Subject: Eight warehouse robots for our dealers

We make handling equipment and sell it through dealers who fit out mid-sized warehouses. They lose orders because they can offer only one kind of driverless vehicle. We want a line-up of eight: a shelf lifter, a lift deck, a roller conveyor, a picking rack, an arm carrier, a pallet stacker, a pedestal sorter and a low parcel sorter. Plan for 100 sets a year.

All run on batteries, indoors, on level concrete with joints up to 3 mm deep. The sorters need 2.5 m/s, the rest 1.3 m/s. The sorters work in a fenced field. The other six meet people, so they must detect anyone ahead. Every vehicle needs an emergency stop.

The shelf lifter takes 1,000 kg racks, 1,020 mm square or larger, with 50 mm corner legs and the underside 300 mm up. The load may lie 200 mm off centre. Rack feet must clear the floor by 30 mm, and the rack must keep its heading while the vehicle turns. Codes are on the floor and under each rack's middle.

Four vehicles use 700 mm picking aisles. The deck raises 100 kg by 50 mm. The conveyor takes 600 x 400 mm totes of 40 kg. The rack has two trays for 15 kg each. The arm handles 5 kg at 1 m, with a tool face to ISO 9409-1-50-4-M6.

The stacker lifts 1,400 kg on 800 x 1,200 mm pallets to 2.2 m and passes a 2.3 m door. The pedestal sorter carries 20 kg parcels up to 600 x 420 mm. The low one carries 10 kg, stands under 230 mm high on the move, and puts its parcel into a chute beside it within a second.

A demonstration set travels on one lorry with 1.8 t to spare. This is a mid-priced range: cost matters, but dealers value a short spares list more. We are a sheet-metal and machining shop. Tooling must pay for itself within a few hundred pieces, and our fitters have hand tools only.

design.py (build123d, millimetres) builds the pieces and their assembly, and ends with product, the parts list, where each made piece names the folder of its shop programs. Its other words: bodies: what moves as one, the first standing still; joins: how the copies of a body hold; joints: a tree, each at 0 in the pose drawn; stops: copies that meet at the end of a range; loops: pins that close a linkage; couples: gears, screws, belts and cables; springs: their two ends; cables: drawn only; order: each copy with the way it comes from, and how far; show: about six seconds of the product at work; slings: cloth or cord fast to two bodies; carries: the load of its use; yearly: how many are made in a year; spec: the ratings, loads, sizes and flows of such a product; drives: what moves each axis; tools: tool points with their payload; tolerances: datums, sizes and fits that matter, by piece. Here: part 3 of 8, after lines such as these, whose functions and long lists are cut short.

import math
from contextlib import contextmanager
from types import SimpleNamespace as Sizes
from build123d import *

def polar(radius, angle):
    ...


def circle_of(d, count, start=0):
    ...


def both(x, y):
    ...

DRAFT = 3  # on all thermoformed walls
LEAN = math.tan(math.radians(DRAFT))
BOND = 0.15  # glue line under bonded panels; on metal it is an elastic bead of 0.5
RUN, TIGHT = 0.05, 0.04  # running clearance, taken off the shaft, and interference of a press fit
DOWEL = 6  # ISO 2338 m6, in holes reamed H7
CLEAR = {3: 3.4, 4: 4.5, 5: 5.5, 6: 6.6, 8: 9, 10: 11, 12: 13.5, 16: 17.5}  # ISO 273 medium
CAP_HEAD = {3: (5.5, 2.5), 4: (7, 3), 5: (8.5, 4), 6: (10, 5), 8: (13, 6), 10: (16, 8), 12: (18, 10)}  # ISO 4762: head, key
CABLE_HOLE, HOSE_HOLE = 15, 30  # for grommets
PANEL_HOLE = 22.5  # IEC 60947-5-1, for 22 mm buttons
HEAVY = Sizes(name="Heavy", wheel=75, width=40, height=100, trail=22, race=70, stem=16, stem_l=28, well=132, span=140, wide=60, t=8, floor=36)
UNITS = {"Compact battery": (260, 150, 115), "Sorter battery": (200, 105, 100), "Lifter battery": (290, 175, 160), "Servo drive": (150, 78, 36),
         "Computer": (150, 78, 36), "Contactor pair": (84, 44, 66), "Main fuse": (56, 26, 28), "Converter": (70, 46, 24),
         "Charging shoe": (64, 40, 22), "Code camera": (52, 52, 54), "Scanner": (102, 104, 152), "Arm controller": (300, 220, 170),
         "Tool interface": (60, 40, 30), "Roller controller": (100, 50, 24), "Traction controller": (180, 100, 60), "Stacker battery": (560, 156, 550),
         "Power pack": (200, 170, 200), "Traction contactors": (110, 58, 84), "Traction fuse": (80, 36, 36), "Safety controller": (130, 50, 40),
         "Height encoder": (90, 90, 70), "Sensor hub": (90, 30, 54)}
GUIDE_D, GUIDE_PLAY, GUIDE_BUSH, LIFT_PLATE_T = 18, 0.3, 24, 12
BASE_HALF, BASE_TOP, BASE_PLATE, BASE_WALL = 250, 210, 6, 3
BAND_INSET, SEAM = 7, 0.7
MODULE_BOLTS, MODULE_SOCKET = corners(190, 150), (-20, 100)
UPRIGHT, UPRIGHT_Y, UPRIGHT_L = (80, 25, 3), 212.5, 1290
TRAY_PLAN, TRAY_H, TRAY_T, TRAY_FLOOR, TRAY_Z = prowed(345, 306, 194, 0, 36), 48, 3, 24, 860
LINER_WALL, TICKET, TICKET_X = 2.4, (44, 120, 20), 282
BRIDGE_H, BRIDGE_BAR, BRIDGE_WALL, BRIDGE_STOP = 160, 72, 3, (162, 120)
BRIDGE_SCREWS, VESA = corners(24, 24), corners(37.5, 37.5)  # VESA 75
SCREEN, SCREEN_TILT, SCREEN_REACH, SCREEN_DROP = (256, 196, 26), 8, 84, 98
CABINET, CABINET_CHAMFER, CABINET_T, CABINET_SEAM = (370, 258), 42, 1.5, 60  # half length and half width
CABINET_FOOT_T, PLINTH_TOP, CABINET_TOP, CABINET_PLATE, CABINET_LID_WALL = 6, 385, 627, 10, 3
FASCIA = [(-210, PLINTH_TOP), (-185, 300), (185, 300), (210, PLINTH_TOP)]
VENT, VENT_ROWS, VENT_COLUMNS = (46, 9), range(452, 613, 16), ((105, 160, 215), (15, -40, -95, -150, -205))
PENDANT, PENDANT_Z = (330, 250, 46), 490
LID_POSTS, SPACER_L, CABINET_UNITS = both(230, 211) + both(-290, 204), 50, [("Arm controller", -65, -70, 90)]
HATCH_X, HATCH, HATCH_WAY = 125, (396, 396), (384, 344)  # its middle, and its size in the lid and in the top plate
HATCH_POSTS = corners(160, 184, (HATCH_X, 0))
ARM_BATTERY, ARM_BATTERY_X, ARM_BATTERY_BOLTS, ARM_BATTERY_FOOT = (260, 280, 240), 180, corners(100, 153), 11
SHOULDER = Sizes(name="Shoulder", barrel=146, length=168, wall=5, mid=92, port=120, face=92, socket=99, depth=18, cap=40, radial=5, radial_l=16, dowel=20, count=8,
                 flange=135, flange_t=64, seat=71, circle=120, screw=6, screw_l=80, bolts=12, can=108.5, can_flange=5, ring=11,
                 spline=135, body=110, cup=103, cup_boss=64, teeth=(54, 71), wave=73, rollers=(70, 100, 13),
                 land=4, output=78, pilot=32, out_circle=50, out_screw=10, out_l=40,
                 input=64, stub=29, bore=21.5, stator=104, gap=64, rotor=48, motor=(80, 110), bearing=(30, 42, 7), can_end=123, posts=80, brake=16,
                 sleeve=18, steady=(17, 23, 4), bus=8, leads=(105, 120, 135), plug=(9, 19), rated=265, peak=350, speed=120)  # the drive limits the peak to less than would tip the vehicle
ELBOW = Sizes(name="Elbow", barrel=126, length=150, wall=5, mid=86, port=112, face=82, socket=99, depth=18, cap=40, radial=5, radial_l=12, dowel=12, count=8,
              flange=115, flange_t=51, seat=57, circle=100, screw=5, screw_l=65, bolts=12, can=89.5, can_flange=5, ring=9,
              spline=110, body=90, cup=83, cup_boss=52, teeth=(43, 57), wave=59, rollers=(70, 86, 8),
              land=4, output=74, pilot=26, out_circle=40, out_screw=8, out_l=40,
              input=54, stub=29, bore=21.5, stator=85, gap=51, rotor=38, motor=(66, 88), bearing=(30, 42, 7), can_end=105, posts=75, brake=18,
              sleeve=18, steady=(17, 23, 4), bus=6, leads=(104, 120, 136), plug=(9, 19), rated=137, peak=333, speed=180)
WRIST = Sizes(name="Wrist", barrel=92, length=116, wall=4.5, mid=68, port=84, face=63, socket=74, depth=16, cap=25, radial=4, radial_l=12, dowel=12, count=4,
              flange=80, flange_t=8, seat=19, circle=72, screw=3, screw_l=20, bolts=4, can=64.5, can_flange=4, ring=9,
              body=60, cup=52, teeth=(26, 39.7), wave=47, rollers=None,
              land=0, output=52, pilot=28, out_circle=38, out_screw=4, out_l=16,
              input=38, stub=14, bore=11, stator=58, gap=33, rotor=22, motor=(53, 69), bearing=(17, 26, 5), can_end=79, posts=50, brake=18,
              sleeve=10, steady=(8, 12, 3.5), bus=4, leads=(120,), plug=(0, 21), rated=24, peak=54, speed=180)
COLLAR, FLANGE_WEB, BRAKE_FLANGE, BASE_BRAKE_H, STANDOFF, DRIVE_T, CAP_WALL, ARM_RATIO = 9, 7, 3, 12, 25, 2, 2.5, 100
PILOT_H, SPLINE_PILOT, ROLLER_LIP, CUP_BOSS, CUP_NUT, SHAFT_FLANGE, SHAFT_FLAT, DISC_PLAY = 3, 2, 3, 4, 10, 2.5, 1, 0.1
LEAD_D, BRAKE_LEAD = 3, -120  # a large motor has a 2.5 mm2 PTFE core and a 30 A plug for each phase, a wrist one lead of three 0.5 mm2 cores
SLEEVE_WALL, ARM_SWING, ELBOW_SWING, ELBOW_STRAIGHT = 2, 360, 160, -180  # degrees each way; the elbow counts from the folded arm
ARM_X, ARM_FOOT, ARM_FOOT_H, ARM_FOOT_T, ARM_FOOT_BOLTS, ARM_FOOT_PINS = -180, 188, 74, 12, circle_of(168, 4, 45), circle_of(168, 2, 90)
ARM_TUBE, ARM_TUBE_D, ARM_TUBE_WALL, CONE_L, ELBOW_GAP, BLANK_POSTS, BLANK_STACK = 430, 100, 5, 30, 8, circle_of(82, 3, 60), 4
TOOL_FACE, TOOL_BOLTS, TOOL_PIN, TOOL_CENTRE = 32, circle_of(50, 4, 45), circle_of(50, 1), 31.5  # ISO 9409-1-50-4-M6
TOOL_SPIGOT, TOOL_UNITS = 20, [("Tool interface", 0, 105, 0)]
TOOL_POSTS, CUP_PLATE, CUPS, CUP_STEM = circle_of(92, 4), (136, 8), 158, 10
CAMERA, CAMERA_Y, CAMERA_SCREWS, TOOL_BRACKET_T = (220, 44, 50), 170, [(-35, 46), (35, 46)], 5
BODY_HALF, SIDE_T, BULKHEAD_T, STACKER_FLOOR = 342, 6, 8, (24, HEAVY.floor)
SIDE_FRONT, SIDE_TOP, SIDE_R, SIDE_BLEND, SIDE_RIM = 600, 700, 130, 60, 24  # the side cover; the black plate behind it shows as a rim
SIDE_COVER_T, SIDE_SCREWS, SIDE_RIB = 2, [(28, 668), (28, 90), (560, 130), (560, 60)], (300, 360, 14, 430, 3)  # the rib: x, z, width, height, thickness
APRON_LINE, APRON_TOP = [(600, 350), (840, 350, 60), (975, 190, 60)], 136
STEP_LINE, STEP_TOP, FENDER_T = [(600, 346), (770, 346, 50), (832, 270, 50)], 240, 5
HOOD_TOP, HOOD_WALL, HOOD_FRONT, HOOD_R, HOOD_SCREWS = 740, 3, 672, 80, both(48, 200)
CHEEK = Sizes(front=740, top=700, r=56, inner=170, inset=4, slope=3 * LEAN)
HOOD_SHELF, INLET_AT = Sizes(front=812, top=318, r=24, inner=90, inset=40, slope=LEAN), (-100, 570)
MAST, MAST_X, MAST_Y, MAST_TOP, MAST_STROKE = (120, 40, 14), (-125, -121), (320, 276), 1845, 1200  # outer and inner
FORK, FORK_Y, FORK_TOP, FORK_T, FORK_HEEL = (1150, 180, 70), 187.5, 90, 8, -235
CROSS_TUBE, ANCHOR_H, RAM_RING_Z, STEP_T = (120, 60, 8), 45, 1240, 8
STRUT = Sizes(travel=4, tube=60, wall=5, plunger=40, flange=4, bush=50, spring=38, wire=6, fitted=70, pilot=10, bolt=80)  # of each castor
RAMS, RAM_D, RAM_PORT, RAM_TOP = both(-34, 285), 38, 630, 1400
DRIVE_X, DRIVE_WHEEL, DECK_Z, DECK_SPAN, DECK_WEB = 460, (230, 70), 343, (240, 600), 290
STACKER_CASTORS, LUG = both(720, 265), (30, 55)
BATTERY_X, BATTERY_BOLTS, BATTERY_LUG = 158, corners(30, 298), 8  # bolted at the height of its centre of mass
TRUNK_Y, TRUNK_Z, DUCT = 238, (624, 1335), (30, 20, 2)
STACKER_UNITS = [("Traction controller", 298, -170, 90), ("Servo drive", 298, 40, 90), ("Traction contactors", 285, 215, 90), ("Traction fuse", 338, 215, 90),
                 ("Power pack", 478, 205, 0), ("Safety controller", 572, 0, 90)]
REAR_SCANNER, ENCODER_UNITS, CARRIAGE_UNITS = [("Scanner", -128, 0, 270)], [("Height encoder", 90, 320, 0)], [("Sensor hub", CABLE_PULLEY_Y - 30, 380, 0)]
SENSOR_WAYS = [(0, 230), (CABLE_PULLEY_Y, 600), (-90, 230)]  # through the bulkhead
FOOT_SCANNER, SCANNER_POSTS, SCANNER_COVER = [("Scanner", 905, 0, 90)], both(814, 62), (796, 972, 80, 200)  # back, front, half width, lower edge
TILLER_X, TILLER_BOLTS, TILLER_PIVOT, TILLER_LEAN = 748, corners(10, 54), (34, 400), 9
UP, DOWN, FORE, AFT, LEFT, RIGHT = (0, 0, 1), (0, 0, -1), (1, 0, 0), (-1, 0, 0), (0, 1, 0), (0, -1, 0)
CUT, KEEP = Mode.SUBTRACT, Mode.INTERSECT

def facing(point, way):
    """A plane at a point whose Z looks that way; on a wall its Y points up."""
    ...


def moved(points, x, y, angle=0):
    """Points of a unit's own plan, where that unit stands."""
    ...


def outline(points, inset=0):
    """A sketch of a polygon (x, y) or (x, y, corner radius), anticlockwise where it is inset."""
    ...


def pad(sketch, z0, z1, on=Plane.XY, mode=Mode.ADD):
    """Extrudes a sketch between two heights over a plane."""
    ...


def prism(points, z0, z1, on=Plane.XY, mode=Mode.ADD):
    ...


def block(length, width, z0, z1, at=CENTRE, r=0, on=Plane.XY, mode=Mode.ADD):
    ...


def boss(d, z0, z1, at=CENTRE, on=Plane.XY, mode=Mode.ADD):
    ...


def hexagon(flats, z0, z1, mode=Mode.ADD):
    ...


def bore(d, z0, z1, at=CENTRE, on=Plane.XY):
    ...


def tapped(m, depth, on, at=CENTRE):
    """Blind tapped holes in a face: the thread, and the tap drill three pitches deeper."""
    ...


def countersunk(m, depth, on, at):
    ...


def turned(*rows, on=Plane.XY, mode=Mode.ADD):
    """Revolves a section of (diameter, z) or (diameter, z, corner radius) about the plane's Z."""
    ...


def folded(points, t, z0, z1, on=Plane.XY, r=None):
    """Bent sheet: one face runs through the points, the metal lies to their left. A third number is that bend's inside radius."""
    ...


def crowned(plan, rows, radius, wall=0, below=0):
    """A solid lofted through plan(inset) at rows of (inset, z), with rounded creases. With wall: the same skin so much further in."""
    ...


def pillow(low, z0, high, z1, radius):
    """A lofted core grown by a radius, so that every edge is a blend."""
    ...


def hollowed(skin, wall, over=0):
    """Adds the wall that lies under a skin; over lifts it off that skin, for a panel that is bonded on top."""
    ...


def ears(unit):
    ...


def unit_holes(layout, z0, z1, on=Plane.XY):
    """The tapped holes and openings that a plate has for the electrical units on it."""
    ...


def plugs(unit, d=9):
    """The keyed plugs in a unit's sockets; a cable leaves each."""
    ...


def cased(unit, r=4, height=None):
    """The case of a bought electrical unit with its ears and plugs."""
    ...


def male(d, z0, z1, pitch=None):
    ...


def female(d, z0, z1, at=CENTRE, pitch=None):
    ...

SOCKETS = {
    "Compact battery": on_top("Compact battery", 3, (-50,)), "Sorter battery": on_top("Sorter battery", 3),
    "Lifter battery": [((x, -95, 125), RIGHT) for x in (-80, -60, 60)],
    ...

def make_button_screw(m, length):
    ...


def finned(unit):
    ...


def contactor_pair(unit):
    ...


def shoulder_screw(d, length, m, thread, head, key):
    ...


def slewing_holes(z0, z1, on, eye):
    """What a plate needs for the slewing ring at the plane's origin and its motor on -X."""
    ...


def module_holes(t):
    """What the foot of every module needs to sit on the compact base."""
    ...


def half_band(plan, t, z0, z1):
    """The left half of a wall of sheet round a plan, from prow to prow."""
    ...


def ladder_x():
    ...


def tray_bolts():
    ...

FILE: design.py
def make_tray_band():
    with BuildPart() as band:
        half_band(TRAY_PLAN, TRAY_T, -TRAY_H / 2, TRAY_H / 2)
        bore(CLEAR[5], -250, 0, [(x, side * (TRAY_H / 2 - z)) for x, z in tray_bolts() for side in (1, -1)], Plane.XZ)
        bore(CABLE_HOLE, -250, 0, both(ladder_x(), TRAY_FLOOR / 2), Plane.XZ)
    return band.part


def make_tray_plate():
    with BuildPart() as plate:
        pad(outline(TRAY_PLAN, TRAY_T + 0.1), 0, TRAY_T)
        bore(24, 0, TRAY_T, MODULE_BOLTS)  # the driver passes
        bore(90, 0, TRAY_T, [MODULE_SOCKET])
    return plate.part


def liner_skin(wall=0, below=0):
    return crowned(lambda inset: outline([(*p[:2], p[2] or 80) for p in TRAY_PLAN], inset), [(TRAY_T, 0), (20, TRAY_H - TRAY_FLOOR)], 8, wall, below)


def make_tray_liner():
    with BuildPart() as liner:  # drawn upside down, as it is formed
        hollowed(liner_skin, LINER_WALL)
    return liner.part


def make_ticket_plate():
    with BuildPart() as plate:
        block(*TICKET[:2], 0, TICKET[2], [(TICKET_X, 0)], r=12)
    return plate.part


def make_bridge_half():
    (depth, width, wall), w = UPRIGHT, BRIDGE_WALL
    outer, inner, low = UPRIGHT_Y + width / 2 + 1, UPRIGHT_Y - width / 2 - 1, BRIDGE_H - BRIDGE_BAR
    elbow = [(-20, BRIDGE_H), (-20, low), (inner, low, 24), (inner, -20), (outer, -20), (outer, BRIDGE_H, 80)]
    with BuildPart() as half:
        prism(elbow, -depth / 2 - 1, depth / 2 + 1, Plane.YZ)
        fillet([e for f in half.faces().filter_by(Axis.X) for e in f.edges()], 3)
        block(100, 300, 0, BRIDGE_H, [(0, 150)], mode=KEEP)
        block(depth - 2 * wall - 0.3, width - 2 * wall - 0.3, -35, 0, [(0, UPRIGHT_Y)], r=2)  # spigot
        prism([(0, BRIDGE_H - w), (0, low + w), (outer - w, low + w), (outer - w, low + 8), (outer - 28, BRIDGE_H - 22), (outer - 70, BRIDGE_H - w)],
              w - 1 - depth / 2, depth / 2 + 1 - w, Plane.YZ, CUT)
        block(depth - 2 * wall - 2 * w, width - 2 * wall - 2 * w, -35, low + 8, [(0, UPRIGHT_Y)], r=2, mode=CUT)
        boss(12, BRIDGE_H - 14, BRIDGE_H, BRIDGE_SCREWS[:2])
        bore(4.2, BRIDGE_H - 14, BRIDGE_H, BRIDGE_SCREWS[:2])
        block(24, 24, low, low + w, r=5, mode=CUT)  # the screen's cable leaves
        bore(PANEL_HOLE, 0, depth, [BRIDGE_STOP], Plane.YZ)
    return half.part


def make_forming_screw():
    return make_button_screw(5, 16)


def screen_seat():
    """The back of the screen, seen from the top of the bridge."""
    x, z = polar(SCREEN_DROP, SCREEN_TILT - 90)
    return facing((SCREEN_REACH + x, 0, 3 + z), (1, 0, math.tan(math.radians(SCREEN_TILT))))


def make_screen_bracket():
    x, z = polar(SCREEN_DROP + 50, SCREEN_TILT - 90)
    with BuildPart() as bracket:
        folded([(SCREEN_REACH + x, 3 + z), (SCREEN_REACH, 3), (-36, 3)], 3, -52, 52, Plane.XZ)
        bore(CLEAR[5], 0, 3, BRIDGE_SCREWS)
        bore(CLEAR[4], -3, 0, VESA, screen_seat())
    return bracket.part

def make_touch_screen():
    width, height, t = SCREEN
    with BuildPart() as case:
        block(width, height, 0, t, r=22)
        fillet(case.edges().filter_by(Plane.XY), 5)
        block(110, height + 20, 4, t - 4, r=8)  # grips
        block(width - 46, height - 42, t - 2, t, mode=CUT)
        bore(4, 0, 9, VESA)
        plugs("Touch screen")
    return case.part


def make_touch_screen_glass():
    width, height, t = SCREEN
    with BuildPart() as glass:
        block(width - 49, height - 45, t - 2, t - 1)
    return glass.part


# ---- Arm carrier: cabinet


def cabinet_plan(r=0):
    (x, y), c = CABINET, CABINET_CHAMFER
    half = [(x - c, -y, r), (x, c - y, r), (x, y - c, r), (x - c, y, r)]
    return half + [(-x, -y, r) for x, y, r in half]


def cabinet_wall(end, z0, z1):
    """Adds the front (0) or rear (1) half of the wall, from seam to seam."""
    bends = cabinet_plan(4)[4 * end:4 * end + 4]
    seam = CABINET_SEAM + 0.1 - 0.2 * end
    folded([(seam, bends[0][1]), *bends, (seam, bends[-1][1])], CABINET_T, z0, z1)


def vents(end):
    block(*VENT, -300, 300, [(x, z) for x in VENT_COLUMNS[end] for z in VENT_ROWS], on=Plane.XZ, mode=CUT)


def make_cabinet_foot():
    t = CABINET_FOOT_T
    with BuildPart() as foot:
        pad(outline(cabinet_plan(6), CABINET_T + 0.1), 0, t)
        block(150, 230, 0, t, [(-270, 0)], r=30, mode=CUT)
        module_holes(t)
        bore(8, 0, t, moved(ARM_BATTERY_BOLTS, ARM_BATTERY_X, 0))
        unit_holes(CABINET_UNITS, 0, t)
    return foot.part


def make_front_plinth():
    with BuildPart() as plinth:
        cabinet_wall(0, BASE_TOP, PLINTH_TOP)
        prism(FASCIA, 300, 400, Plane.YZ, CUT)
    return plinth.part


def make_rear_plinth():
    with BuildPart() as plinth:
        cabinet_wall(1, BASE_TOP, PLINTH_TOP)
    return plinth.part


def make_cabinet_front():
    with BuildPart() as wall:
        cabinet_wall(0, PLINTH_TOP, CABINET_TOP)
        prism(FASCIA, CABINET[0] - CABINET_T, CABINET[0], Plane.YZ)
        vents(0)
        seat = facing((CABINET[0], 0, PENDANT_Z), FORE)
        bore(CLEAR[4], -2, 0, VESA, seat)
        bore(20, -2, 0, on=seat)
    return wall.part


def make_cabinet_rear():
    with BuildPart() as wall:
        cabinet_wall(1, PLINTH_TOP, CABINET_TOP)
        vents(1)
    return wall.part


def make_cabinet_top_plate():
    t, (unit, *place) = CABINET_PLATE, CABINET_UNITS[0]
    with BuildPart() as plate:
        pad(outline(cabinet_plan(24), -3), 0, t)
        block(*HATCH_WAY, 0, t, [(HATCH_X, 0)], r=20, mode=CUT)
        bore(24, 0, t, MODULE_BOLTS[1:3] + moved(ears(unit), *place))  # the driver passes
        bore(60, 0, t, [(ARM_X, 0)])
        bore(8, 0, t, moved(ARM_FOOT_BOLTS, ARM_X, 0))
        bore(DOWEL, 0, t, moved(ARM_FOOT_PINS, ARM_X, 0))
        bore(5, 0, t, LID_POSTS + HATCH_POSTS)
    return plate.part


def cabinet_lid_skin(wall=0, below=0):
    return crowned(lambda inset: outline(cabinet_plan(50), inset), [(-2, BOND), (-2 + 14 * LEAN, 14), (32, SPACER_L + CABINET_LID_WALL)], 6, wall, below)


def make_cabinet_lid():
    with BuildPart() as lid:
        hollowed(cabinet_lid_skin, CABINET_LID_WALL)
        bore(SHOULDER.port + 3, 0, 60, [(ARM_X, 0)])
        bore(CLEAR[5], 0, 60, LID_POSTS)
        block(*HATCH, 0, 60, [(HATCH_X, 0)], r=30, mode=CUT)
    return lid.part


def make_cabinet_hatch():
    t = CABINET_LID_WALL
    with BuildPart() as hatch:  # battery, controller and the module's bolts are reached through it, with the arm in place
        block(*(side - 2 * SEAM for side in HATCH), 0, t, [(HATCH_X, 0)], r=30 - SEAM)
        bore(CLEAR[5], 0, t, HATCH_POSTS)
    return hatch.part


def standoff(m, flats, length):
    with BuildPart() as post:
        hexagon(flats, 0, length)
        boss(m, -8, 0)
        bore(m, length - 12, length)
    return post.part


def standoff_threads(m, length):
    return male(m, 0, -8) + female(m, length - 12, length)


def make_spacer():
    return standoff(5, 10, SPACER_L)


def make_short_standoff():
    return standoff(3, 5.5, STANDOFF)


def make_long_standoff():
    return standoff(3, 5.5, SHOULDER.cap)


def make_arm_controller():
    return finned("Arm controller")


def make_arm_battery():
    length, width, height = ARM_BATTERY
    with BuildPart() as pack:
        block(length, width, 0, height, r=10)
        block(30, 30, 0, ARM_BATTERY_FOOT, ARM_BATTERY_BOLTS)
        bore(CLEAR[8], 0, ARM_BATTERY_FOOT, ARM_BATTERY_BOLTS)
        block(110, 26, height - 18, height, both(20, 100), r=8, mode=CUT)  # hand grips
        plugs("Arm battery", 12)
    return pack.part


def make_pendant():
    width, height, t = PENDANT
    with BuildPart() as case:
        block(width, height, 0, t - 14, r=26)
        fillet(case.edges().group_by(Axis.Z)[0], 12)
        bore(4, 0, 10, VESA)
        plugs("Pendant")
    return case.part


def make_pendant_front():
    width, height, t = PENDANT
    with BuildPart() as front:
        block(width - 4, height - 4, t - 14, t, r=24)
        fillet(front.edges().group_by(Axis.Z)[-1], 6)
        block(width - 80, height - 50, t - 2, t, [(-18, 0)], mode=CUT)
    return front.part


def make_pendant_glass():
    width, height, t = PENDANT
    with BuildPart() as glass:
        block(width - 83, height - 53, t - 2, t - 1, [(-18, 0)])
    return glass.part


def make_pendant_stop():
    width, _, t = PENDANT
    with BuildPart() as head:
        turned((0, 0), (24, 0), (24, 8), (40, 8), (40, 18), (32, 24), (0, 25), on=facing((width / 2 - 32, 0, t), UP))
    return head.part


# ---- Arm joints, in three sizes


def case_bolts(j):
    return circle_of(j.circle, j.bolts, 180 / j.bolts)


def output_bolts(j):
    return circle_of(j.out_circle, j.count)


def wave_bolts(j):
    return circle_of(j.rotor + 9, 4, 45)


def lead_holes(j):
    return [polar(j.posts / 2, a) for a in j.leads]


def port_face(j):
    """Its Z looks out of the port, its X along the joint's axis toward the cap."""
    return Plane((j.face, 0, j.mid), UP, FORE)


def radial_seats(j, d, angles=None):
    """The screws' planes on a diameter, in the middle of a socket whose mouth is z = 0."""
    return [facing((*polar(d / 2, a), -j.depth / 2), (*polar(1, a), 0)) for a in angles or ((k + 0.5) * 360 / j.count for k in range(j.count))]


def dowel_seats(j, d):
    """Two dowels between the screws clock each socket and carry its torque."""
    return radial_seats(j, d, (90, 270))


def radial_holes(j, d, inner, outer, mouth):
    for size, seats in ((d, radial_seats(j, outer)), (DOWEL, dowel_seats(j, outer))):
        for seat in seats:
            bore(size, (inner - outer) / 2 - 1, 0, on=Plane(mouth.location * seat.location))


def housing_skin(j, stock=0):
    with BuildPart() as tee:
        boss(j.barrel, -stock, j.length + stock, on=Plane.XY.rotated((0, 0, 180)))
        boss(j.port, -j.face, stock, on=port_face(j))
        fillet(tee.edges().filter_by(GeomType.BSPLINE), 4)
    return tee.part


def housing_bore(j, stock=0):
    """Rows of diameter and z. The mouth and the seat are machined, the rest is cored."""
    seat, mouth, ring, inside = j.seat + j.can_flange, j.flange + 0.1, j.can + 0.5, j.barrel - 2 * j.wall
    return [(mouth - 2 * stock, -3 * stock), (mouth - 2 * stock, seat - 1.5 * stock, 1.5 * stock), (ring - 2 * stock, seat - stock), (ring - 2 * stock, seat + j.ring - stock / 8),
            (inside, seat + j.ring + (inside - ring) / 16, 3), (inside, j.length + 3 * stock)]


def port_core(j, past=0, play=0):
    """The cored way from the port into the barrel. In the large joints the ring that the screws go into runs on across it."""
    seat = j.seat + j.can_flange
    with BuildPart() as core:
        boss(j.socket - 5 + play, -j.face, past, on=port_face(j))
        if j.rollers:
            bore(j.barrel - 1, seat - 2, seat + j.ring + 3)
    return core.part


def joint_housing(j):
    skin, way = housing_skin(j), port_core(j)
    with BuildPart() as housing:
        add(skin)
        turned((0, 0), *housing_bore(j), (0, j.length), mode=CUT)
        add(way, mode=CUT)
        bore(j.socket + 0.1, -j.depth, 0, on=port_face(j))
        bore(j.screw, j.seat + j.can_flange, j.seat + j.can_flange + j.ring + 3, case_bolts(j))
        radial_holes(j, CLEAR[j.radial], j.socket, j.port, port_face(j))
    return housing.part


def flange_face(j):
    """Rows of the face that is bolted to the reducer, with the pilot that centres it."""
    pilot, top = j.pilot - RUN, j.land + PILOT_H - 0.5
    return [(j.steady[0] + RUN, top), (pilot - 1, top), (pilot, top - 0.5), (pilot, j.land), (j.output, j.land), (j.output, -1), (j.barrel, -1)]


def output_flange(j):
    end, spigot = -COLLAR - j.depth + 1, j.socket - RUN
    with BuildPart() as flange:
        turned(*flange_face(j), (j.barrel, -6), (j.port, -COLLAR), (spigot, -COLLAR), (spigot, end + 1), (spigot - 2, end),
               (j.socket - 18, end), (j.socket - 18, -FLANGE_WEB), (j.steady[0] + RUN, -FLANGE_WEB))
        bore(CLEAR[j.out_screw], -FLANGE_WEB, j.land, output_bolts(j))
        radial_holes(j, j.radial, j.socket - 18, spigot, facing((0, 0, -COLLAR), UP))
    return flange.part


def bearing_span(j):
    return j.can_end - 2 - j.bearing[2], j.can_end - 2


def motor_can(j):
    outside, (low, top) = j.can, bearing_span(j)
    mouth, neck = (j.seat + SPLINE_PILOT + 0.5,) * 2 if j.rollers else (j.wave - 2, j.wave)
    with BuildPart() as can:
        turned((j.body + 1, j.seat), (j.flange, j.seat), (j.flange, j.seat + j.can_flange), (outside, j.seat + j.can_flange), (outside, j.can_end - 1), (outside - 2, j.can_end),
               (j.bearing[1] - 3, j.can_end), (j.bearing[1] - 3, top), (j.bearing[1] + RUN / 2, top), (j.bearing[1] + RUN / 2, low), (j.stator - 2, low), (j.stator - 2, j.motor[1]),
               (j.stator + RUN, j.motor[1]), (j.stator + RUN, neck), (j.body + RUN, mouth), (j.body + RUN, j.seat + 0.5))
        bore(CLEAR[j.screw], j.seat, j.seat + j.can_flange, case_bolts(j))
        bore(3, low, j.can_end, circle_of(j.posts, 3, 60))
        bore(4.5, low, j.can_end, lead_holes(j))  # the motor's leads
    return can.part


def drive_z(j):
    return j.can_end + BRAKE_FLANGE + STANDOFF


def shaft_flats(j):
    """Across the two flats by which the brake disc holds the shaft, and where they start."""
    return j.bearing[0] - 1 - 2 * SHAFT_FLAT, j.can_end + 1


def rotor_shaft(j):
    (m0, m1), (low, top), end, seat, face = j.motor, bearing_span(j), drive_z(j) - 2, j.rotor - RUN, j.wave
    d, stub, land = j.bearing[0] - RUN / 2, j.stub - RUN / 2, j.bearing[0] - 1 - RUN  # magnets and encoder ring are bonded on, as their makers ask
    # The bearing slides on against its shoulder with retaining compound, since a press would load the wave generator's thin bearing
    (flats, start), cup = shaft_flats(j), j.steady[1] + RUN / 2
    with BuildPart() as shaft:
        turned((j.bore, face - 15), (j.stub - 1, face - 15), (stub, face - 14.5), (stub, face), (j.input, face), (j.input, face + SHAFT_FLANGE),
               (j.rotor + 2, face + SHAFT_FLANGE), (j.rotor + 2, m0), (seat, m0), (seat, m1), (d + 2.5, m1 + 1), (d + 2.5, low), (d, low), (d, top + 1),
               (land, top + 2), (land, end - 0.5), (land - 1, end), (cup + 0.6, end), (cup, end - 0.3), (cup, end - j.steady[2]), (j.bore, end - j.steady[2]))
        bore(CLEAR[3], face, face + SHAFT_FLANGE, wave_bolts(j))
        block(d, 4, start, end, both(0, (flats - RUN) / 2 + 2), mode=CUT)
    return shaft.part


def ring(outer, inner, z0, z1):
    with BuildPart() as part:
        boss(outer, z0, z1)
        bore(inner, z0, z1)
    return part.part


def steady_span(j):
    """The small bearing in the end of the rotor shaft, which carries the sleeve's free end."""
    return drive_z(j) - 2 - j.steady[2], drive_z(j) - 2


def race(size, span, outer):
    """One of a bearing's two rings."""
    pitch = (size[0] + size[1]) / 2
    return ring(size[1], pitch + 0.1, *span) if outer else ring(pitch - 0.1, size[0], *span)


def make_rotor_bearing(j, outer):
    return race(j.bearing, (0, j.bearing[2]), outer)


def make_sleeve_bearing(j, outer):
    return race(j.steady, (0, j.steady[2]), outer)


def make_output_bearing(j, outer):
    return race(j.rollers, (j.land, j.land + j.rollers[2]), outer)


def cable_sleeve(j):
    """It turns with the flange, keeps the cable off the spinning shaft, and brings the joint's angle up to the drive.
    Its ends are turned: one stops on the flange, the other runs in its bearing, right under the encoder."""
    inner, d = j.sleeve - 2 * SLEEVE_WALL, j.steady[0] - RUN / 2
    foot, neck, top = j.land + PILOT_H - 0.5, steady_span(j)[0] - 1.5, drive_z(j) + DRIVE_T + 6
    with BuildPart() as sleeve:
        turned((inner, -FLANGE_WEB), (d - 0.6, -FLANGE_WEB), (d, 0.3 - FLANGE_WEB), (d, foot), (j.sleeve, foot), (j.sleeve, neck), (d, neck), (d, top - 0.3), (d - 0.6, top), (inner, top))
    return sleeve.part


def make_encoder_ring(j):
    return ring(j.bearing[0] + 10, j.bearing[0] - 1, -7, -1)


def make_output_encoder(j):
    d, foot, face = j.steady[0], steady_span(j)[1] - drive_z(j), DRIVE_T + 1
    with BuildPart() as encoder:  # its hub stands on the bearing's inner ring, and that sets the gap to the reading head
        turned((d, foot), (d + 1.6, foot), (d + 1.6, face), (d + 16, face), (d + 16, face + 5), (d, face + 5))
    return encoder.part


def cup_seat(j):
    return j.land + j.rollers[2] + ROLLER_LIP


def roller_seat(j):
    """The bore for the output bearing, that of the lips which hold its outer ring, and the height at which cap and case meet round it."""
    return j.rollers[1] + RUN / 2, j.rollers[0] + j.rollers[1] - j.output, j.seat - j.flange_t + ROLLER_LIP


def bearing_cap(j):
    (seat, lip, split), nose, under = roller_seat(j), j.circle - CAP_HEAD[j.screw][0] - 1, j.seat - j.flange_t
    with BuildPart() as cap:
        turned((lip, 0.5), (nose - 1, 0.5), (nose, 1), (nose, under), (j.flange, under), (j.flange, split), (seat + 0.6, split), (seat, split - 0.3), (seat, j.land), (lip, j.land))
        bore(CLEAR[j.screw], under, split, case_bolts(j))
    return cap.part


def gear_case(j):
    (seat, lip, split), back, end, room = roller_seat(j), cup_seat(j) - ROLLER_LIP, j.teeth[0], j.body + RUN / 2
    with BuildPart() as case:  # it holds the output bearing and the circular spline in line
        turned((seat + 0.6, split), (j.flange, split), (j.flange, end - 0.5), (j.flange - 1, end), (room + 0.6, end), (room, end - 0.3), (room, cup_seat(j)),
               (lip, cup_seat(j)), (lip, back), (seat, back), (seat, split + 0.3))
        bore(CLEAR[j.screw], split, end, case_bolts(j))
    return case.part


def output_hub(j):
    d, face, pilot = j.rollers[0] - RUN / 2, cup_seat(j), j.pilot - RUN / 2
    with BuildPart() as hub:  # the output screws clamp it between flange and flexspline, and the bearing's inner ring with it
        turned((j.pilot + 1, j.land), (d - 1, j.land), (d, j.land + 0.5), (d, face - ROLLER_LIP), (j.output, face - ROLLER_LIP), (j.output, face), (pilot, face),
               (pilot, face + PILOT_H - 0.5), (pilot - 1, face + PILOT_H), (j.bore, face + PILOT_H), (j.bore, j.land + PILOT_H), (j.pilot, j.land + PILOT_H), (j.pilot, j.land + 0.5))
        bore(CLEAR[j.out_screw], j.land, face, output_bolts(j))
    return hub.part


def make_shoulder_bearing_cap():
    return bearing_cap(SHOULDER)


def make_shoulder_gear_case():
    return gear_case(SHOULDER)


def make_shoulder_output_hub():
    return output_hub(SHOULDER)


def make_elbow_bearing_cap():
    return bearing_cap(ELBOW)


def make_elbow_gear_case():
    return gear_case(ELBOW)


def make_elbow_output_hub():
    return output_hub(ELBOW)


def circular_spline(j):
    low, top = j.teeth
    with BuildPart() as spline:  # with a pilot on each face
        boss(j.spline, low, top)
        boss(j.body, low - SPLINE_PILOT, top + SPLINE_PILOT)
        bore(j.cup + 0.4, low - SPLINE_PILOT, top + SPLINE_PILOT)
        bore(CLEAR[j.screw], low, top, case_bolts(j))
    return spline.part


def cup_nut(j):
    return cup_seat(j) + CUP_BOSS, cup_seat(j) + CUP_BOSS + CUP_NUT


def flexspline(j):
    face, (nut, top) = cup_seat(j), cup_nut(j)
    with BuildPart() as cup:
        turned((j.pilot, face), (j.cup_boss, face), (j.cup_boss, nut - 2), (j.cup, nut - 2), (j.cup, j.teeth[1]), (j.cup - 4, j.teeth[1]), (j.cup - 4, nut),
               (j.cup_boss, nut), (j.cup_boss, top), (j.pilot, top))
        bore(CLEAR[j.out_screw], face, nut, output_bolts(j))
        bore(j.out_screw, nut, top, output_bolts(j))
    return cup.part


def wave_generator(j):
    low, top = j.teeth
    with BuildPart() as plug:
        turned((j.stub, low), (j.cup - 4.4, low), (j.cup - 4.4, top), (j.input, top), (j.input, j.wave), (j.stub + 1, j.wave), (j.stub, j.wave - 0.5))
        bore(3, j.wave - 7, j.wave, wave_bolts(j))
    return plug.part


def wave_threads(j):
    return female(3, j.wave - 7, j.wave, wave_bolts(j))


def joint_brake(j, height=None):
    z, top, body, d = j.can_end, j.can_end + (height or j.brake), j.posts - 8, j.bearing[0]
    with BuildPart() as magnet:
        turned((d + 1, z), (j.posts + 10, z), (j.posts + 10, z + BRAKE_FLANGE), (body, z + BRAKE_FLANGE), (body, top), (d + 1, top), (d + 1, z + 8.2),
               (body - 3.6, z + 8.2), (body - 3.6, z + 1.8), (d + 1, z + 1.8))
        bore(CLEAR[3], z, z + BRAKE_FLANGE, circle_of(j.posts, 3, 60))
        bore(4.5, z, z + BRAKE_FLANGE, lead_holes(j))  # the motor's leads
        plugs(f"{j.name} brake", 4)
    return magnet.part


def brake_disc(j):
    with BuildSketch() as eye:
        Circle((j.bearing[0] - 1) / 2)
        Rectangle(j.posts, shaft_flats(j)[0] + DISC_PLAY, mode=KEEP)
    with BuildPart() as disc:  # it floats along the shaft's flats
        boss(j.posts - 12, j.can_end + 2, j.can_end + 8)
        pad(eye.sketch, j.can_end, j.can_end + 8, mode=CUT)
    return disc.part


def joint_drive(j):
    with BuildPart() as board:
        boss(j.barrel - 2 * j.wall - 3, 0, DRIVE_T)
        bore(j.bore + 4, 0, DRIVE_T)
        bore(CLEAR[3], 0, DRIVE_T, circle_of(j.posts, 3, 60))
        bore(8, 0, DRIVE_T, [*lead_holes(j), polar(j.posts / 2, BRAKE_LEAD)])  # the leads come up through it, and are plugged in from above
        block(4, 4, DRIVE_T, DRIVE_T + 2, [polar(j.posts / 2 + 7, side * a) for a in (22, 34, 46) for side in (1, -1)])  # the bridge's transistors
        for k, (point, way) in enumerate(SOCKETS[f"{j.name} drive"]):
            block(*((j.bus + 1, 2 * j.bus + 2) if k < 2 else (5, 5)), -6, 0, on=facing(point, way))
    return board.part


def cap_skin(j, wall, below, round_by=12):
    top, low = drive_z(j) + DRIVE_T + j.cap + CAP_WALL, j.length + BOND
    with BuildPart() as dome:
        turned((0, low - below), (j.barrel - 2 * wall + 2 * below * LEAN, low - below), (j.barrel - 2 * wall - 2 * (top - wall - low) * LEAN, top - wall, round_by - wall), (0, top - wall))
    return dome.part


def joint_cap(j, skin):
    with BuildPart() as cap:
        hollowed(skin, CAP_WALL)
        bore(CLEAR[3], j.length, 200, circle_of(j.posts, 3, 60))
    return cap.part


def make_shoulder_housing():
    return joint_housing(SHOULDER)


def make_shoulder_flange():
    return output_flange(SHOULDER)


def make_shoulder_motor_can():
    return motor_can(SHOULDER)


def make_shoulder_rotor_shaft():
    return rotor_shaft(SHOULDER)


def make_shoulder_sleeve():
    return cable_sleeve(SHOULDER)


def shoulder_cap_skin(wall=0, below=0):
    return cap_skin(SHOULDER, wall, below)


def make_shoulder_cap():
    return joint_cap(SHOULDER, shoulder_cap_skin)


def make_shoulder_circular_spline():
    return circular_spline(SHOULDER)


def make_shoulder_flexspline():
    return flexspline(SHOULDER)


def make_shoulder_wave_generator():
    return wave_generator(SHOULDER)


def make_shoulder_stator():
    return ring(SHOULDER.stator, SHOULDER.gap, *SHOULDER.motor)


def make_shoulder_rotor():
    return ring(SHOULDER.gap - 1, SHOULDER.rotor, *SHOULDER.motor)


def make_shoulder_brake():
    return joint_brake(SHOULDER)


def make_base_brake():
    """No weight hangs on the base joint, so its brake is a small one, which slips before the tyres do."""
    return joint_brake(SHOULDER, BASE_BRAKE_H)


def make_shoulder_brake_disc():
    return brake_disc(SHOULDER)


def make_shoulder_drive():
    return joint_drive(SHOULDER)


def make_shoulder_seal():
    return ring(SHOULDER.barrel - 1, SHOULDER.barrel - 9, -1, 0)


def make_elbow_housing():
    return joint_housing(ELBOW)


def make_elbow_motor_can():
    return motor_can(ELBOW)


def make_elbow_rotor_shaft():
    return rotor_shaft(ELBOW)


def make_elbow_sleeve():
    return cable_sleeve(ELBOW)


def elbow_cap_skin(wall=0, below=0):
    return cap_skin(ELBOW, wall, below)


def make_elbow_cap():
    return joint_cap(ELBOW, elbow_cap_skin)


def make_elbow_circular_spline():
    return circular_spline(ELBOW)


def make_elbow_flexspline():
    return flexspline(ELBOW)


def make_elbow_wave_generator():
    return wave_generator(ELBOW)


def make_elbow_stator():
    return ring(ELBOW.stator, ELBOW.gap, *ELBOW.motor)


def make_elbow_rotor():
    return ring(ELBOW.gap - 1, ELBOW.rotor, *ELBOW.motor)


def make_elbow_brake():
    return joint_brake(ELBOW)


def make_elbow_brake_disc():
    return brake_disc(ELBOW)


def make_elbow_drive():
    return joint_drive(ELBOW)


def make_elbow_seal():
    return ring(ELBOW.barrel - 1, ELBOW.barrel - 9, -1, 0)


def make_wrist_housing():
    return joint_housing(WRIST)


def make_wrist_flange():
    return output_flange(WRIST)


def make_wrist_motor_can():
    return motor_can(WRIST)


def make_wrist_rotor_shaft():
    return rotor_shaft(WRIST)


def make_wrist_sleeve():
    return cable_sleeve(WRIST)


def wrist_cap_skin(wall=0, below=0):
    return cap_skin(WRIST, wall, below)


def make_wrist_cap():
    return joint_cap(WRIST, wrist_cap_skin)


def make_wrist_circular_spline():
    j, end = WRIST, WRIST.wave - 3
    with BuildPart() as case:
        turned((j.cup + 0.4, j.seat - j.flange_t), (j.flange, j.seat - j.flange_t), (j.flange, j.seat), (j.body, j.seat), (j.body, end),
               (j.input + 0.4, end), (j.input + 0.4, end - 4), (j.cup + 0.4, end - 4))
        bore(CLEAR[j.screw], 0, j.seat, case_bolts(j))
    return case.part


def make_wrist_flexspline():
    j = WRIST
    with BuildPart() as cup:
        turned((j.bore, PILOT_H), (j.pilot, PILOT_H), (j.pilot, 0), (j.cup, 0), (j.cup, j.teeth[1]), (j.cup - 4, j.teeth[1]), (j.cup - 4, 14), (j.bore, 14))
        bore(j.out_screw, 0, 11, output_bolts(j))
    return cup.part


def make_wrist_wave_generator():
    return wave_generator(WRIST)


def make_wrist_stator():
    return ring(WRIST.stator, WRIST.gap, *WRIST.motor)


def make_wrist_rotor():
    return ring(WRIST.gap - 1, WRIST.rotor, *WRIST.motor)


def make_wrist_brake():
    return joint_brake(WRIST)


def make_wrist_brake_disc():
    return brake_disc(WRIST)


def make_wrist_drive():
    return joint_drive(WRIST)


def make_wrist_seal():
    return ring(WRIST.barrel - 1, WRIST.barrel - 9, -1, 0)


def make_blank_cap():
    with BuildPart() as cap:
        hollowed(elbow_cap_skin, CAP_WALL)
        bore(CLEAR[3], ELBOW.length, 200, BLANK_POSTS)
    return cap.part


def make_arm_foot():
    j, low, top = SHOULDER, -ARM_FOOT_H, ARM_FOOT_T - ARM_FOOT_H
    with BuildPart() as foot:
        turned((j.socket - 5, low), (ARM_FOOT, low), (ARM_FOOT, top), (j.port, top), (j.port, 0), (j.socket + 1, 0), (j.socket + 0.1, -0.5),
               (j.socket + 0.1, -j.depth), (j.socket - 5, -j.depth))
        bore(CLEAR[8], low, top, ARM_FOOT_BOLTS)
        bore(DOWEL, low, top, ARM_FOOT_PINS)
        radial_holes(j, CLEAR[j.radial], j.socket, j.port, Plane.XY)
    return foot.part


def make_arm_tube():
    j, inner = ELBOW, ARM_TUBE_D - 2 * ARM_TUBE_WALL
    far = ARM_TUBE - 2 * j.depth
    end = [(inner, -j.depth), (j.socket - 2, -j.depth), (j.socket, 1 - j.depth), (j.socket, 0.5), (ARM_TUBE_D, 1)]  # turned to its socket, with a lead-in
    with BuildPart() as tube:
        turned(*end, *((d, far - z) for d, z in end[::-1]))
        for mouth in (Plane.XY, facing((0, 0, far), DOWN)):
            radial_holes(j, j.radial, inner, j.socket, mouth)
    return tube.part


def blank_seat():
    """Where the standoffs for the blank cap start, in the forearm's housing."""
    return drive_z(ELBOW) + DRIVE_T - (BLANK_STACK - 1) * ELBOW.cap


def make_elbow_flange():
    j = ELBOW
    end = -ELBOW_GAP - blank_seat()
    with BuildPart() as flange:  # it closes the forearm's housing, and is drawn against its mouth
        turned(*flange_face(j), (j.barrel, -ELBOW_GAP), (j.flange, -ELBOW_GAP), (j.flange, end + 1), (j.flange - 2, end),
               (j.output, end), (j.output, -FLANGE_WEB), (j.steady[0] + RUN, -FLANGE_WEB))
        bore(CLEAR[j.out_screw], -FLANGE_WEB, j.land, output_bolts(j))
        countersunk(j.screw, -end, Plane.XY.offset(-1), case_bolts(j))
        tapped(3, 9, facing((0, 0, end), DOWN), BLANK_POSTS)
    return flange.part


def make_forearm_cone():
    plug, spigot, inner, top = ARM_TUBE_D - 2 * ARM_TUBE_WALL - 0.3, WRIST.socket - RUN, WRIST.socket - 18, CONE_L + WRIST.depth - 1
    with BuildPart() as cone:
        turned((plug - 16, -20), (plug - 2, -20), (plug, -19), (plug, 0), (ELBOW.socket, 0), (ELBOW.socket, 8), (WRIST.port, CONE_L), (spigot, CONE_L),
               (spigot, top - 1), (spigot - 2, top), (inner, top), (inner, 18), (plug - 16, 4))
        radial_holes(ELBOW, CLEAR[ELBOW.radial], plug - 16, plug, Plane.XY)
        radial_holes(WRIST, WRIST.radial, inner, spigot, facing((0, 0, CONE_L), DOWN))
    return cone.part


def make_tool_flange():
    j = WRIST
    with BuildPart() as flange:
        turned((j.socket + 1, 0), (j.port, 0), (j.port, -20), (63, -26), (63, -TOOL_FACE), (TOOL_CENTRE, -TOOL_FACE), (TOOL_CENTRE, -j.depth), (j.socket + 0.1, -j.depth), (j.socket + 0.1, -0.5))
        bore(6, -TOOL_FACE, -j.depth, TOOL_BOLTS)
        bore(DOWEL, -TOOL_FACE, -j.depth, TOOL_PIN)
        radial_holes(j, CLEAR[j.radial], j.socket, j.port, Plane.XY)
    return flange.part


# ---- Suction gripper. Z from the tool flange outward, the camera on +Y


def make_tool_bracket():
    t = TOOL_BRACKET_T
    with BuildPart() as bracket:
        folded([(-56, 0), (CAMERA_Y, 0), (CAMERA_Y, 62)], t, -56, 56, Plane.YZ, 1.5 * t)
        bore(TOOL_SPIGOT, 0, t)
        bore(DOWEL, 0, t, TOOL_PIN)
        bore(CLEAR[6], 0, t, TOOL_BOLTS)
        unit_holes(TOOL_UNITS, 0, t)
        bore(5, 0, t, TOOL_POSTS)
        bore(CLEAR[4], -CAMERA_Y, 0, CAMERA_SCREWS, Plane.XZ)
        bore(14, -CAMERA_Y, 0, [(20, 28)], Plane.XZ)
    return bracket.part


def make_tool_spigot():
    t, seat, pilot = TOOL_BRACKET_T, TOOL_SPIGOT + TIGHT, TOOL_CENTRE - RUN
    with BuildPart() as spigot:  # it centres the gripper in the tool flange
        turned((15, -5), (pilot - 2, -5), (pilot, -4), (pilot, 0), (seat, 0), (seat, t - 0.5), (seat - 1, t), (15, t), (13, t - 1), (13, -4))
    return spigot.part


def make_tool_interface():
    with BuildPart() as case:
        cased("Tool interface")
    return case.part


def make_depth_camera():
    width, height, depth = CAMERA
    with BuildPart() as camera:
        block(width, height, 18, 18 + depth, [(0, height / 2)], r=12)
        block(width / 2, 10, 22, 10 + depth, [(0, height + 4)], r=3)
        bore(15, 15 + depth, 18 + depth, [(x, height / 2) for x in (-75, 10, 45)])  # lenses and projector
        bore(4, -8, 0, CAMERA_SCREWS, Plane.XZ)
        plugs("Depth camera", 8)
    return camera.part


def make_cup_plate():
    side, t = CUP_PLATE
    with BuildPart() as plate:
        block(side, side, -t, 0, r=12)
        bore(CLEAR[CUP_STEM], -t, 0)
        bore(CUP_STEM, -t, 0, circle_of(CUPS, 4, 45))
        bore(CLEAR[5], -t, 0, TOOL_POSTS)
    return plate.part


def make_suction_cup_stem():
    with BuildPart() as stem:
        boss(CUP_STEM, -22, 50)
        hexagon(14, 0, 6)
        bore(4.2, -20, 50)
    return stem.part


def make_suction_cup():
    with BuildPart() as cup:
        turned((CUP_STEM, 42), (20, 42), (20, 50), (38, 56), (24, 62), (42, 72), (38, 72), (18, 62), (28, 56), (CUP_STEM, 52))
    return cup.part


def make_vacuum_pump():
    with BuildPart() as pump:
        boss(60, 0, 30)
        bore(CUP_STEM, 0, 16)
    return pump.part


# ---- Stacker: chassis


def fender_line(half):
    """Round the tiller end from right to left."""
    return [(p[0], -p[1], *p[2:]) for p in half] + half[::-1]


def fender_plan(half, back):
    return outline([(back, -half[0][1]), *((x, y, r + FENDER_T) for x, y, r in fender_line(half)[1:-1]), (back, half[0][1])], FENDER_T + 0.1)


def make_stacker_floor():
    back, front = MAST_X[0] - MAST[0] / 2 - 4, APRON_LINE[0][0]
    with BuildPart() as floor:
        block(front - back, 2 * BODY_HALF, *STACKER_FLOOR, [((front + back) / 2, 0)])
        pad(fender_plan(APRON_LINE, front - FENDER_T - 0.1), *STACKER_FLOOR)
        bore(340, *STACKER_FLOOR, [(DRIVE_X, 0)])
        bore(HEAVY.well, *STACKER_FLOOR, STACKER_CASTORS)
        countersunk(8, STACKER_FLOOR[1] - STACKER_FLOOR[0], facing((0, 0, STACKER_FLOOR[0]), DOWN), RAMS)
        block(2 * (BULKHEAD_T + CROSS_TUBE[1] - back), 2 * leg_half() + 0.4, *STACKER_FLOOR, both(back, FORK_Y), mode=CUT)  # the legs pass at full depth
        block(250, 300, *STACKER_FLOOR, [(795, 0)], r=40, mode=CUT)  # lightening, under the apron and the battery
        block(100, 440, *STACKER_FLOOR, [(BATTERY_X, 0)], r=40, mode=CUT)
        unit_holes(REAR_SCANNER, *STACKER_FLOOR)
    return floor.part


def side_outline(rim):
    """A flank of the body, blended into the step at its front."""
    front, top, toe, low = SIDE_FRONT + rim, SIDE_TOP + rim, SIDE_FRONT + SIDE_RIM + SIDE_BLEND + 6, STACKER_FLOOR[0]
    return [(0, low), (SIDE_FRONT, low), (SIDE_FRONT, STEP_TOP + 1), (toe, STEP_TOP + 1), (toe, STEP_TOP + 9), (front, STEP_TOP + 9, SIDE_BLEND),
            (front, top, SIDE_R + rim), (0, top, 8)]

def make_side_plate():
    with BuildPart() as plate:
        prism(side_outline(SIDE_RIM), -SIDE_T / 2, SIDE_T / 2, Plane.XZ)
        block(440, 480, -SIDE_T, SIDE_T, [(320, 400)], 70, Plane.XZ, CUT)  # service window behind the cover
        bore(5, -SIDE_T, SIDE_T, SIDE_SCREWS, Plane.XZ)
    return plate.part


def make_side_cover():
    with BuildPart() as cover:
        prism(side_outline(0), -SIDE_COVER_T / 2, SIDE_COVER_T / 2, Plane.XZ)
        bore(CLEAR[5], -SIDE_COVER_T, SIDE_COVER_T, SIDE_SCREWS, Plane.XZ)
    return cover.part


def make_side_rib():
    x, z, width, height, t = SIDE_RIB
    with BuildPart() as rib:
        block(width, height, -t / 2, t / 2, [(x, z)], 6, Plane.XZ)
    return rib.part


def bulkhead_grommets():
    return [(y, RAM_PORT) for _, y in RAMS] + SENSOR_WAYS


def make_bulkhead():
    top, t = HOOD_TOP - HOOD_WALL, BULKHEAD_T
    edge = [(BODY_HALF, 0), (BODY_HALF, top - 36), (228, top - 36), (228, top)]
    with BuildPart() as wall:
        folded([(76, top), (0, top), (0, HEAVY.floor)], t, -BODY_HALF, BODY_HALF, Plane.XZ, 1.25 * t)
        prism(edge + [(-y, z) for y, z in edge[::-1]], 0, 80, Plane.YZ, KEEP)
        bore(6, top - t, top, HOOD_SCREWS)
        bore(HOSE_HOLE, 0, t, bulkhead_grommets(), Plane.YZ)
        unit_holes(ENCODER_UNITS, -t, 0, facing((0, 0, 0), AFT))
        bore(25, 0, t, [(side * TRUNK_Y, TRUNK_Z[0]) for side in (1, -1)], Plane.YZ)  # M25 x 1.5
    return wall.part


def make_cross_tube():
    height, depth, wall = CROSS_TUBE
    middle = [(BULKHEAD_T + depth / 2, HEAVY.floor + height / 2)]
    with BuildPart() as tube:  # it takes the legs' moment out to the side plates
        block(depth, height, -BODY_HALF, BODY_HALF, middle, on=Plane.XZ)
        block(depth - 2 * wall, height - 2 * wall, -BODY_HALF, BODY_HALF, middle, on=Plane.XZ, mode=CUT)
    return tube.part


def strut_seats():
    """Where a castor's bush and its spring start, and where both the spring and the tube end."""
    top = STEP_TOP - STEP_T
    return HEAVY.height + STRUT.flange + STRUT.travel, top - STRUT.fitted, top


def make_strut_tube():
    low, _, top = strut_seats()
    return ring(STRUT.tube, STRUT.tube - 2 * STRUT.wall, low + STRUT.flange, top)


def make_strut_bush():
    low, seat = strut_seats()[0], STRUT.tube - 2 * STRUT.wall - BOND
    with BuildPart() as bush:  # bonded in after welding
        turned((STRUT.plunger, low), (STRUT.tube, low), (STRUT.tube, low + STRUT.flange), (seat, low + STRUT.flange), (seat, low + STRUT.bush - 1),
               (seat - 2, low + STRUT.bush), (STRUT.plunger, low + STRUT.bush))
    return bush.part


def make_strut_plunger():
    low, seat, d, pilot = HEAVY.height, strut_seats()[1], STRUT.plunger - 2 * RUN, STRUT.spring - 2 * STRUT.wire - 1
    with BuildPart() as plunger:  # its flange is the upper stop, the head of its bolt the lower
        turned((0, low), (STRUT.tube - 2, low), (STRUT.tube - 2, low + STRUT.flange), (d, low + STRUT.flange), (d, seat - 0.5), (d - 1, seat), (pilot, seat),
               (pilot, seat + STRUT.pilot - 1), (pilot - 2, seat + STRUT.pilot), (0, seat + STRUT.pilot))
        tapped(HEAVY.stem, HEAVY.stem_l + 1, facing((0, 0, low), DOWN))
        tapped(8, 15, Plane.XY.offset(seat + STRUT.pilot))
    return plunger.part


def make_strut_spring():
    return ring(STRUT.spring, STRUT.spring - 2 * STRUT.wire, 0, STRUT.fitted)


def make_strut_bolt():
    return shoulder_screw(10, STRUT.bolt, 8, 13, 16, 5)


def make_battery_post():
    (x, _), back, front = BATTERY_BOLTS[0], BATTERY_X - 50, DECK_SPAN[0]
    with BuildPart() as post:
        prism([(back, HEAVY.floor), (front, HEAVY.floor), (front, DECK_Z), (back, DECK_Z)], -10, 10, Plane.XZ)
        block(70, 200, -10, 10, [((back + front) / 2, 175)], 24, Plane.XZ, CUT)
        tapped(10, 35, Plane.XY.offset(DECK_Z), [(BATTERY_X + side * x, 0) for side in (1, -1)])
    return post.part


def make_cable_duct():
    (depth, width, wall), span = DUCT, (TRUNK_Z[0] + 36, RAM_RING_Z + 4)
    with BuildPart() as duct:  # it keeps the trunk cable off the chain and the moving mast
        block(depth, width, *span)
        block(depth - 2 * wall, width - 2 * wall, *span, mode=CUT)
    return duct.part


def make_deck_web():
    (x0, x1), z = DECK_SPAN, HEAVY.floor
    with BuildPart() as web:
        prism([(x0, z), (x1 - 10, z), (x1 - 10, DECK_Z), (x0, DECK_Z)], -6, 6, Plane.XZ)
        block(200, 160, -6, 6, [((x0 + x1) / 2, (z + DECK_Z) / 2)], 40, Plane.XZ, CUT)
    return web.part


def steering_seat():
    return Plane((DRIVE_X, 0, DECK_Z), LEFT, DOWN)


def make_drive_deck():
    (x0, x1), t = DECK_SPAN, LIFT_PLATE_T
    with BuildPart() as deck:
        block(x1 - x0, 2 * DECK_WEB + 24, DECK_Z, DECK_Z + t, [((x0 + x1) / 2, 0)], r=6)
        slewing_holes(-t, 0, steering_seat(), 100)
        unit_holes(STACKER_UNITS, DECK_Z, DECK_Z + t)
    return deck.part


def make_apron_wall():
    (x, y, z), _ = SOCKETS["Safety edge"][0]
    with BuildPart() as wall:
        folded(fender_line(APRON_LINE), FENDER_T, STACKER_FLOOR[0], APRON_TOP)
        bore(15, -y - 20, -y, [(x, z)], Plane.XZ)
    return wall.part


def fender_top(half, z, t, eye):
    pad(fender_plan(half, half[0][0] - FENDER_T), z - t, z)
    bore(340, 0, z, [(DRIVE_X, 0)])
    bore(eye, 0, z, STACKER_CASTORS)


def make_apron_top():
    with BuildPart() as top:
        fender_top(APRON_LINE, APRON_TOP, FENDER_T, STRUT.tube + 0.4)
    return top.part


def make_step_wall():
    with BuildPart() as wall:
        folded(fender_line(STEP_LINE), FENDER_T, APRON_TOP, STEP_TOP)
        block(96, 40, 800, 850, [(0, STEP_TOP - 29)], 6, Plane.YZ, CUT)  # the scanner's cables pass
    return wall.part


def make_step_top():
    with BuildPart() as top:
        fender_top(STEP_LINE, STEP_TOP, STEP_T, CLEAR[10])
        bore(40, 0, STEP_TOP, [(TILLER_X, 0)])
        bore(6, 0, STEP_TOP, moved(TILLER_BOLTS, TILLER_X, 0))
        bore(5, 0, STEP_TOP, SCANNER_POSTS)
    return top.part


def make_safety_edge():
    line = [(*p[:2], *(r + FENDER_T for r in p[2:])) for p in fender_line(APRON_LINE)[::-1]]
    point, way = SOCKETS["Safety edge"][0]
    with BuildPart() as edge:
        folded(line, 18, point[2] - 18, point[2] + 18)
        fillet([e for e in edge.edges().filter_by(Plane.XY) if e.length > 20], 6)
        boss(9, -14, 0, on=facing(point, way))
    return edge.part


def make_scanner_roof():
    back, front, half, _ = SCANNER_COVER
    with BuildPart() as roof:
        prism([(back, -half, 8), (front, -half, 63), (front, half, 63), (back, half, 8)], 0, 6)
        bore(138, 0, 6, [(TILLER_X, 0)])
        bore(CLEAR[5], 0, 6, SCANNER_POSTS)
        unit_holes(FOOT_SCANNER, 0, 6)
    return roof.part


def make_scanner_guard():
    (_, front, half, low), back = SCANNER_COVER, STEP_LINE[-1][0] + 1
    with BuildPart() as guard:
        folded([(back, -half), (front, -half, 60), (front, half, 60), (back, half)], 3, low, STEP_TOP + SPACER_L)
        block(22, 36, front - 5, front, [(0, low + 45)], 3, Plane.YZ, CUT)  # the scanner's display shows
    return guard.part


def mound(back, front, right, left, top, r, wall, slope=LEAN):
    """A drafted block on the floor whose edges are all rounded with r, so much further in as wall."""
    def core(z):
        near, far = r + z * LEAN, r + z * slope
        return [(back + near, right + near), (front - far, right + near), (front - far, left - near), (back + near, left - near)]

    return pillow(core(-50), -50, core(top - r), top - r, r - wall)


def hood_skin(wall=0, below=0):
    """From the step up: the body, a cheek on each side, and a shelf in front of each cheek, blended into each other."""
    half, foot = BODY_HALF - 1, Plane.XY.offset(-40)
    body = mound(-200, HOOD_FRONT, -half, half, HOOD_TOP - STEP_TOP, HOOD_R, wall).split(foot)
    pairs = [[mound(400, part.front, *sorted((side * part.inner, side * (half - part.inset))), part.top - STEP_TOP, part.r, wall, part.slope).split(foot)
              for side in (1, -1)] for part in (CHEEK, HOOD_SHELF)]
    with BuildPart() as hood:
        add(body)
        for pair in pairs:
            before = hood.part
            add(pair)
            fillet([e for e in new_edges(before, *pair, combined=hood.part) if e.center().Z > foot.origin.Z + 1], 8 + wall)
        prism([(BULKHEAD_T + 1 - 0.7 * below, -below), (900, -below), (900, 520), (BULKHEAD_T + 1 - below / 20, 520)], -400, 400, Plane.XZ, KEEP)
    return hood.part


def inlet_seat():
    y, z = INLET_AT[0], INLET_AT[1] - STEP_TOP
    return facing((HOOD_FRONT + HOOD_R * (1 / math.cos(math.radians(DRAFT)) - 1) - z * LEAN, y, z), (1, 0, LEAN))


def make_hood():
    with BuildPart() as hood:
        hollowed(hood_skin, HOOD_WALL)
        block(2000, 800, 0, BOND, mode=CUT)
        bore(CLEAR[8], 400, 600, HOOD_SCREWS)
        bore(PANEL_HOLE, -8, 1, on=inlet_seat())
    return hood.part


def make_hood_screw():
    return shoulder_screw(8, HOOD_WALL + 0.3, 6, 8, 16, 4)  # it seats on the steel, not on the plastic


def stud():
    """Adds the M22 stud by which a fitting sits in a panel hole."""
    turned((0, -26), (18, -26), (18, -20), (22, -20), (22, 0), (0, 0))


def make_charging_inlet():
    with BuildPart() as inlet:
        block(150, 110, 0, 22, r=52)
        fillet(inlet.edges().group_by(Axis.Z)[-1], 8)
        block(120, 80, 5, 22, r=38, mode=CUT)
        block(50, 26, 5, 18, r=4)
        stud()
    return inlet.part


def make_stacker_battery():
    (length, width, height), seat = UNITS["Stacker battery"], DECK_Z - HEAVY.floor
    bolts = moved(BATTERY_BOLTS, 0, 0, 90)
    reach = BATTERY_BOLTS[0][1]
    with BuildPart() as pack:
        block(length, width, 0, height, r=8)
        block(2 * reach + 32, 96, seat, seat + BATTERY_LUG, r=6)  # the lugs of its steel tray
        block(2 * reach + 32, 10, seat, height)
        bore(CLEAR[10], seat, seat + BATTERY_LUG, bolts)
        bore(18, -5, 5, [(side * (reach - 2), height - 24) for side in (1, -1)], Plane.XZ)  # lifting eyes
        plugs("Stacker battery", 16)
    return pack.part


def make_traction_contactors():
    return contactor_pair("Traction contactors")
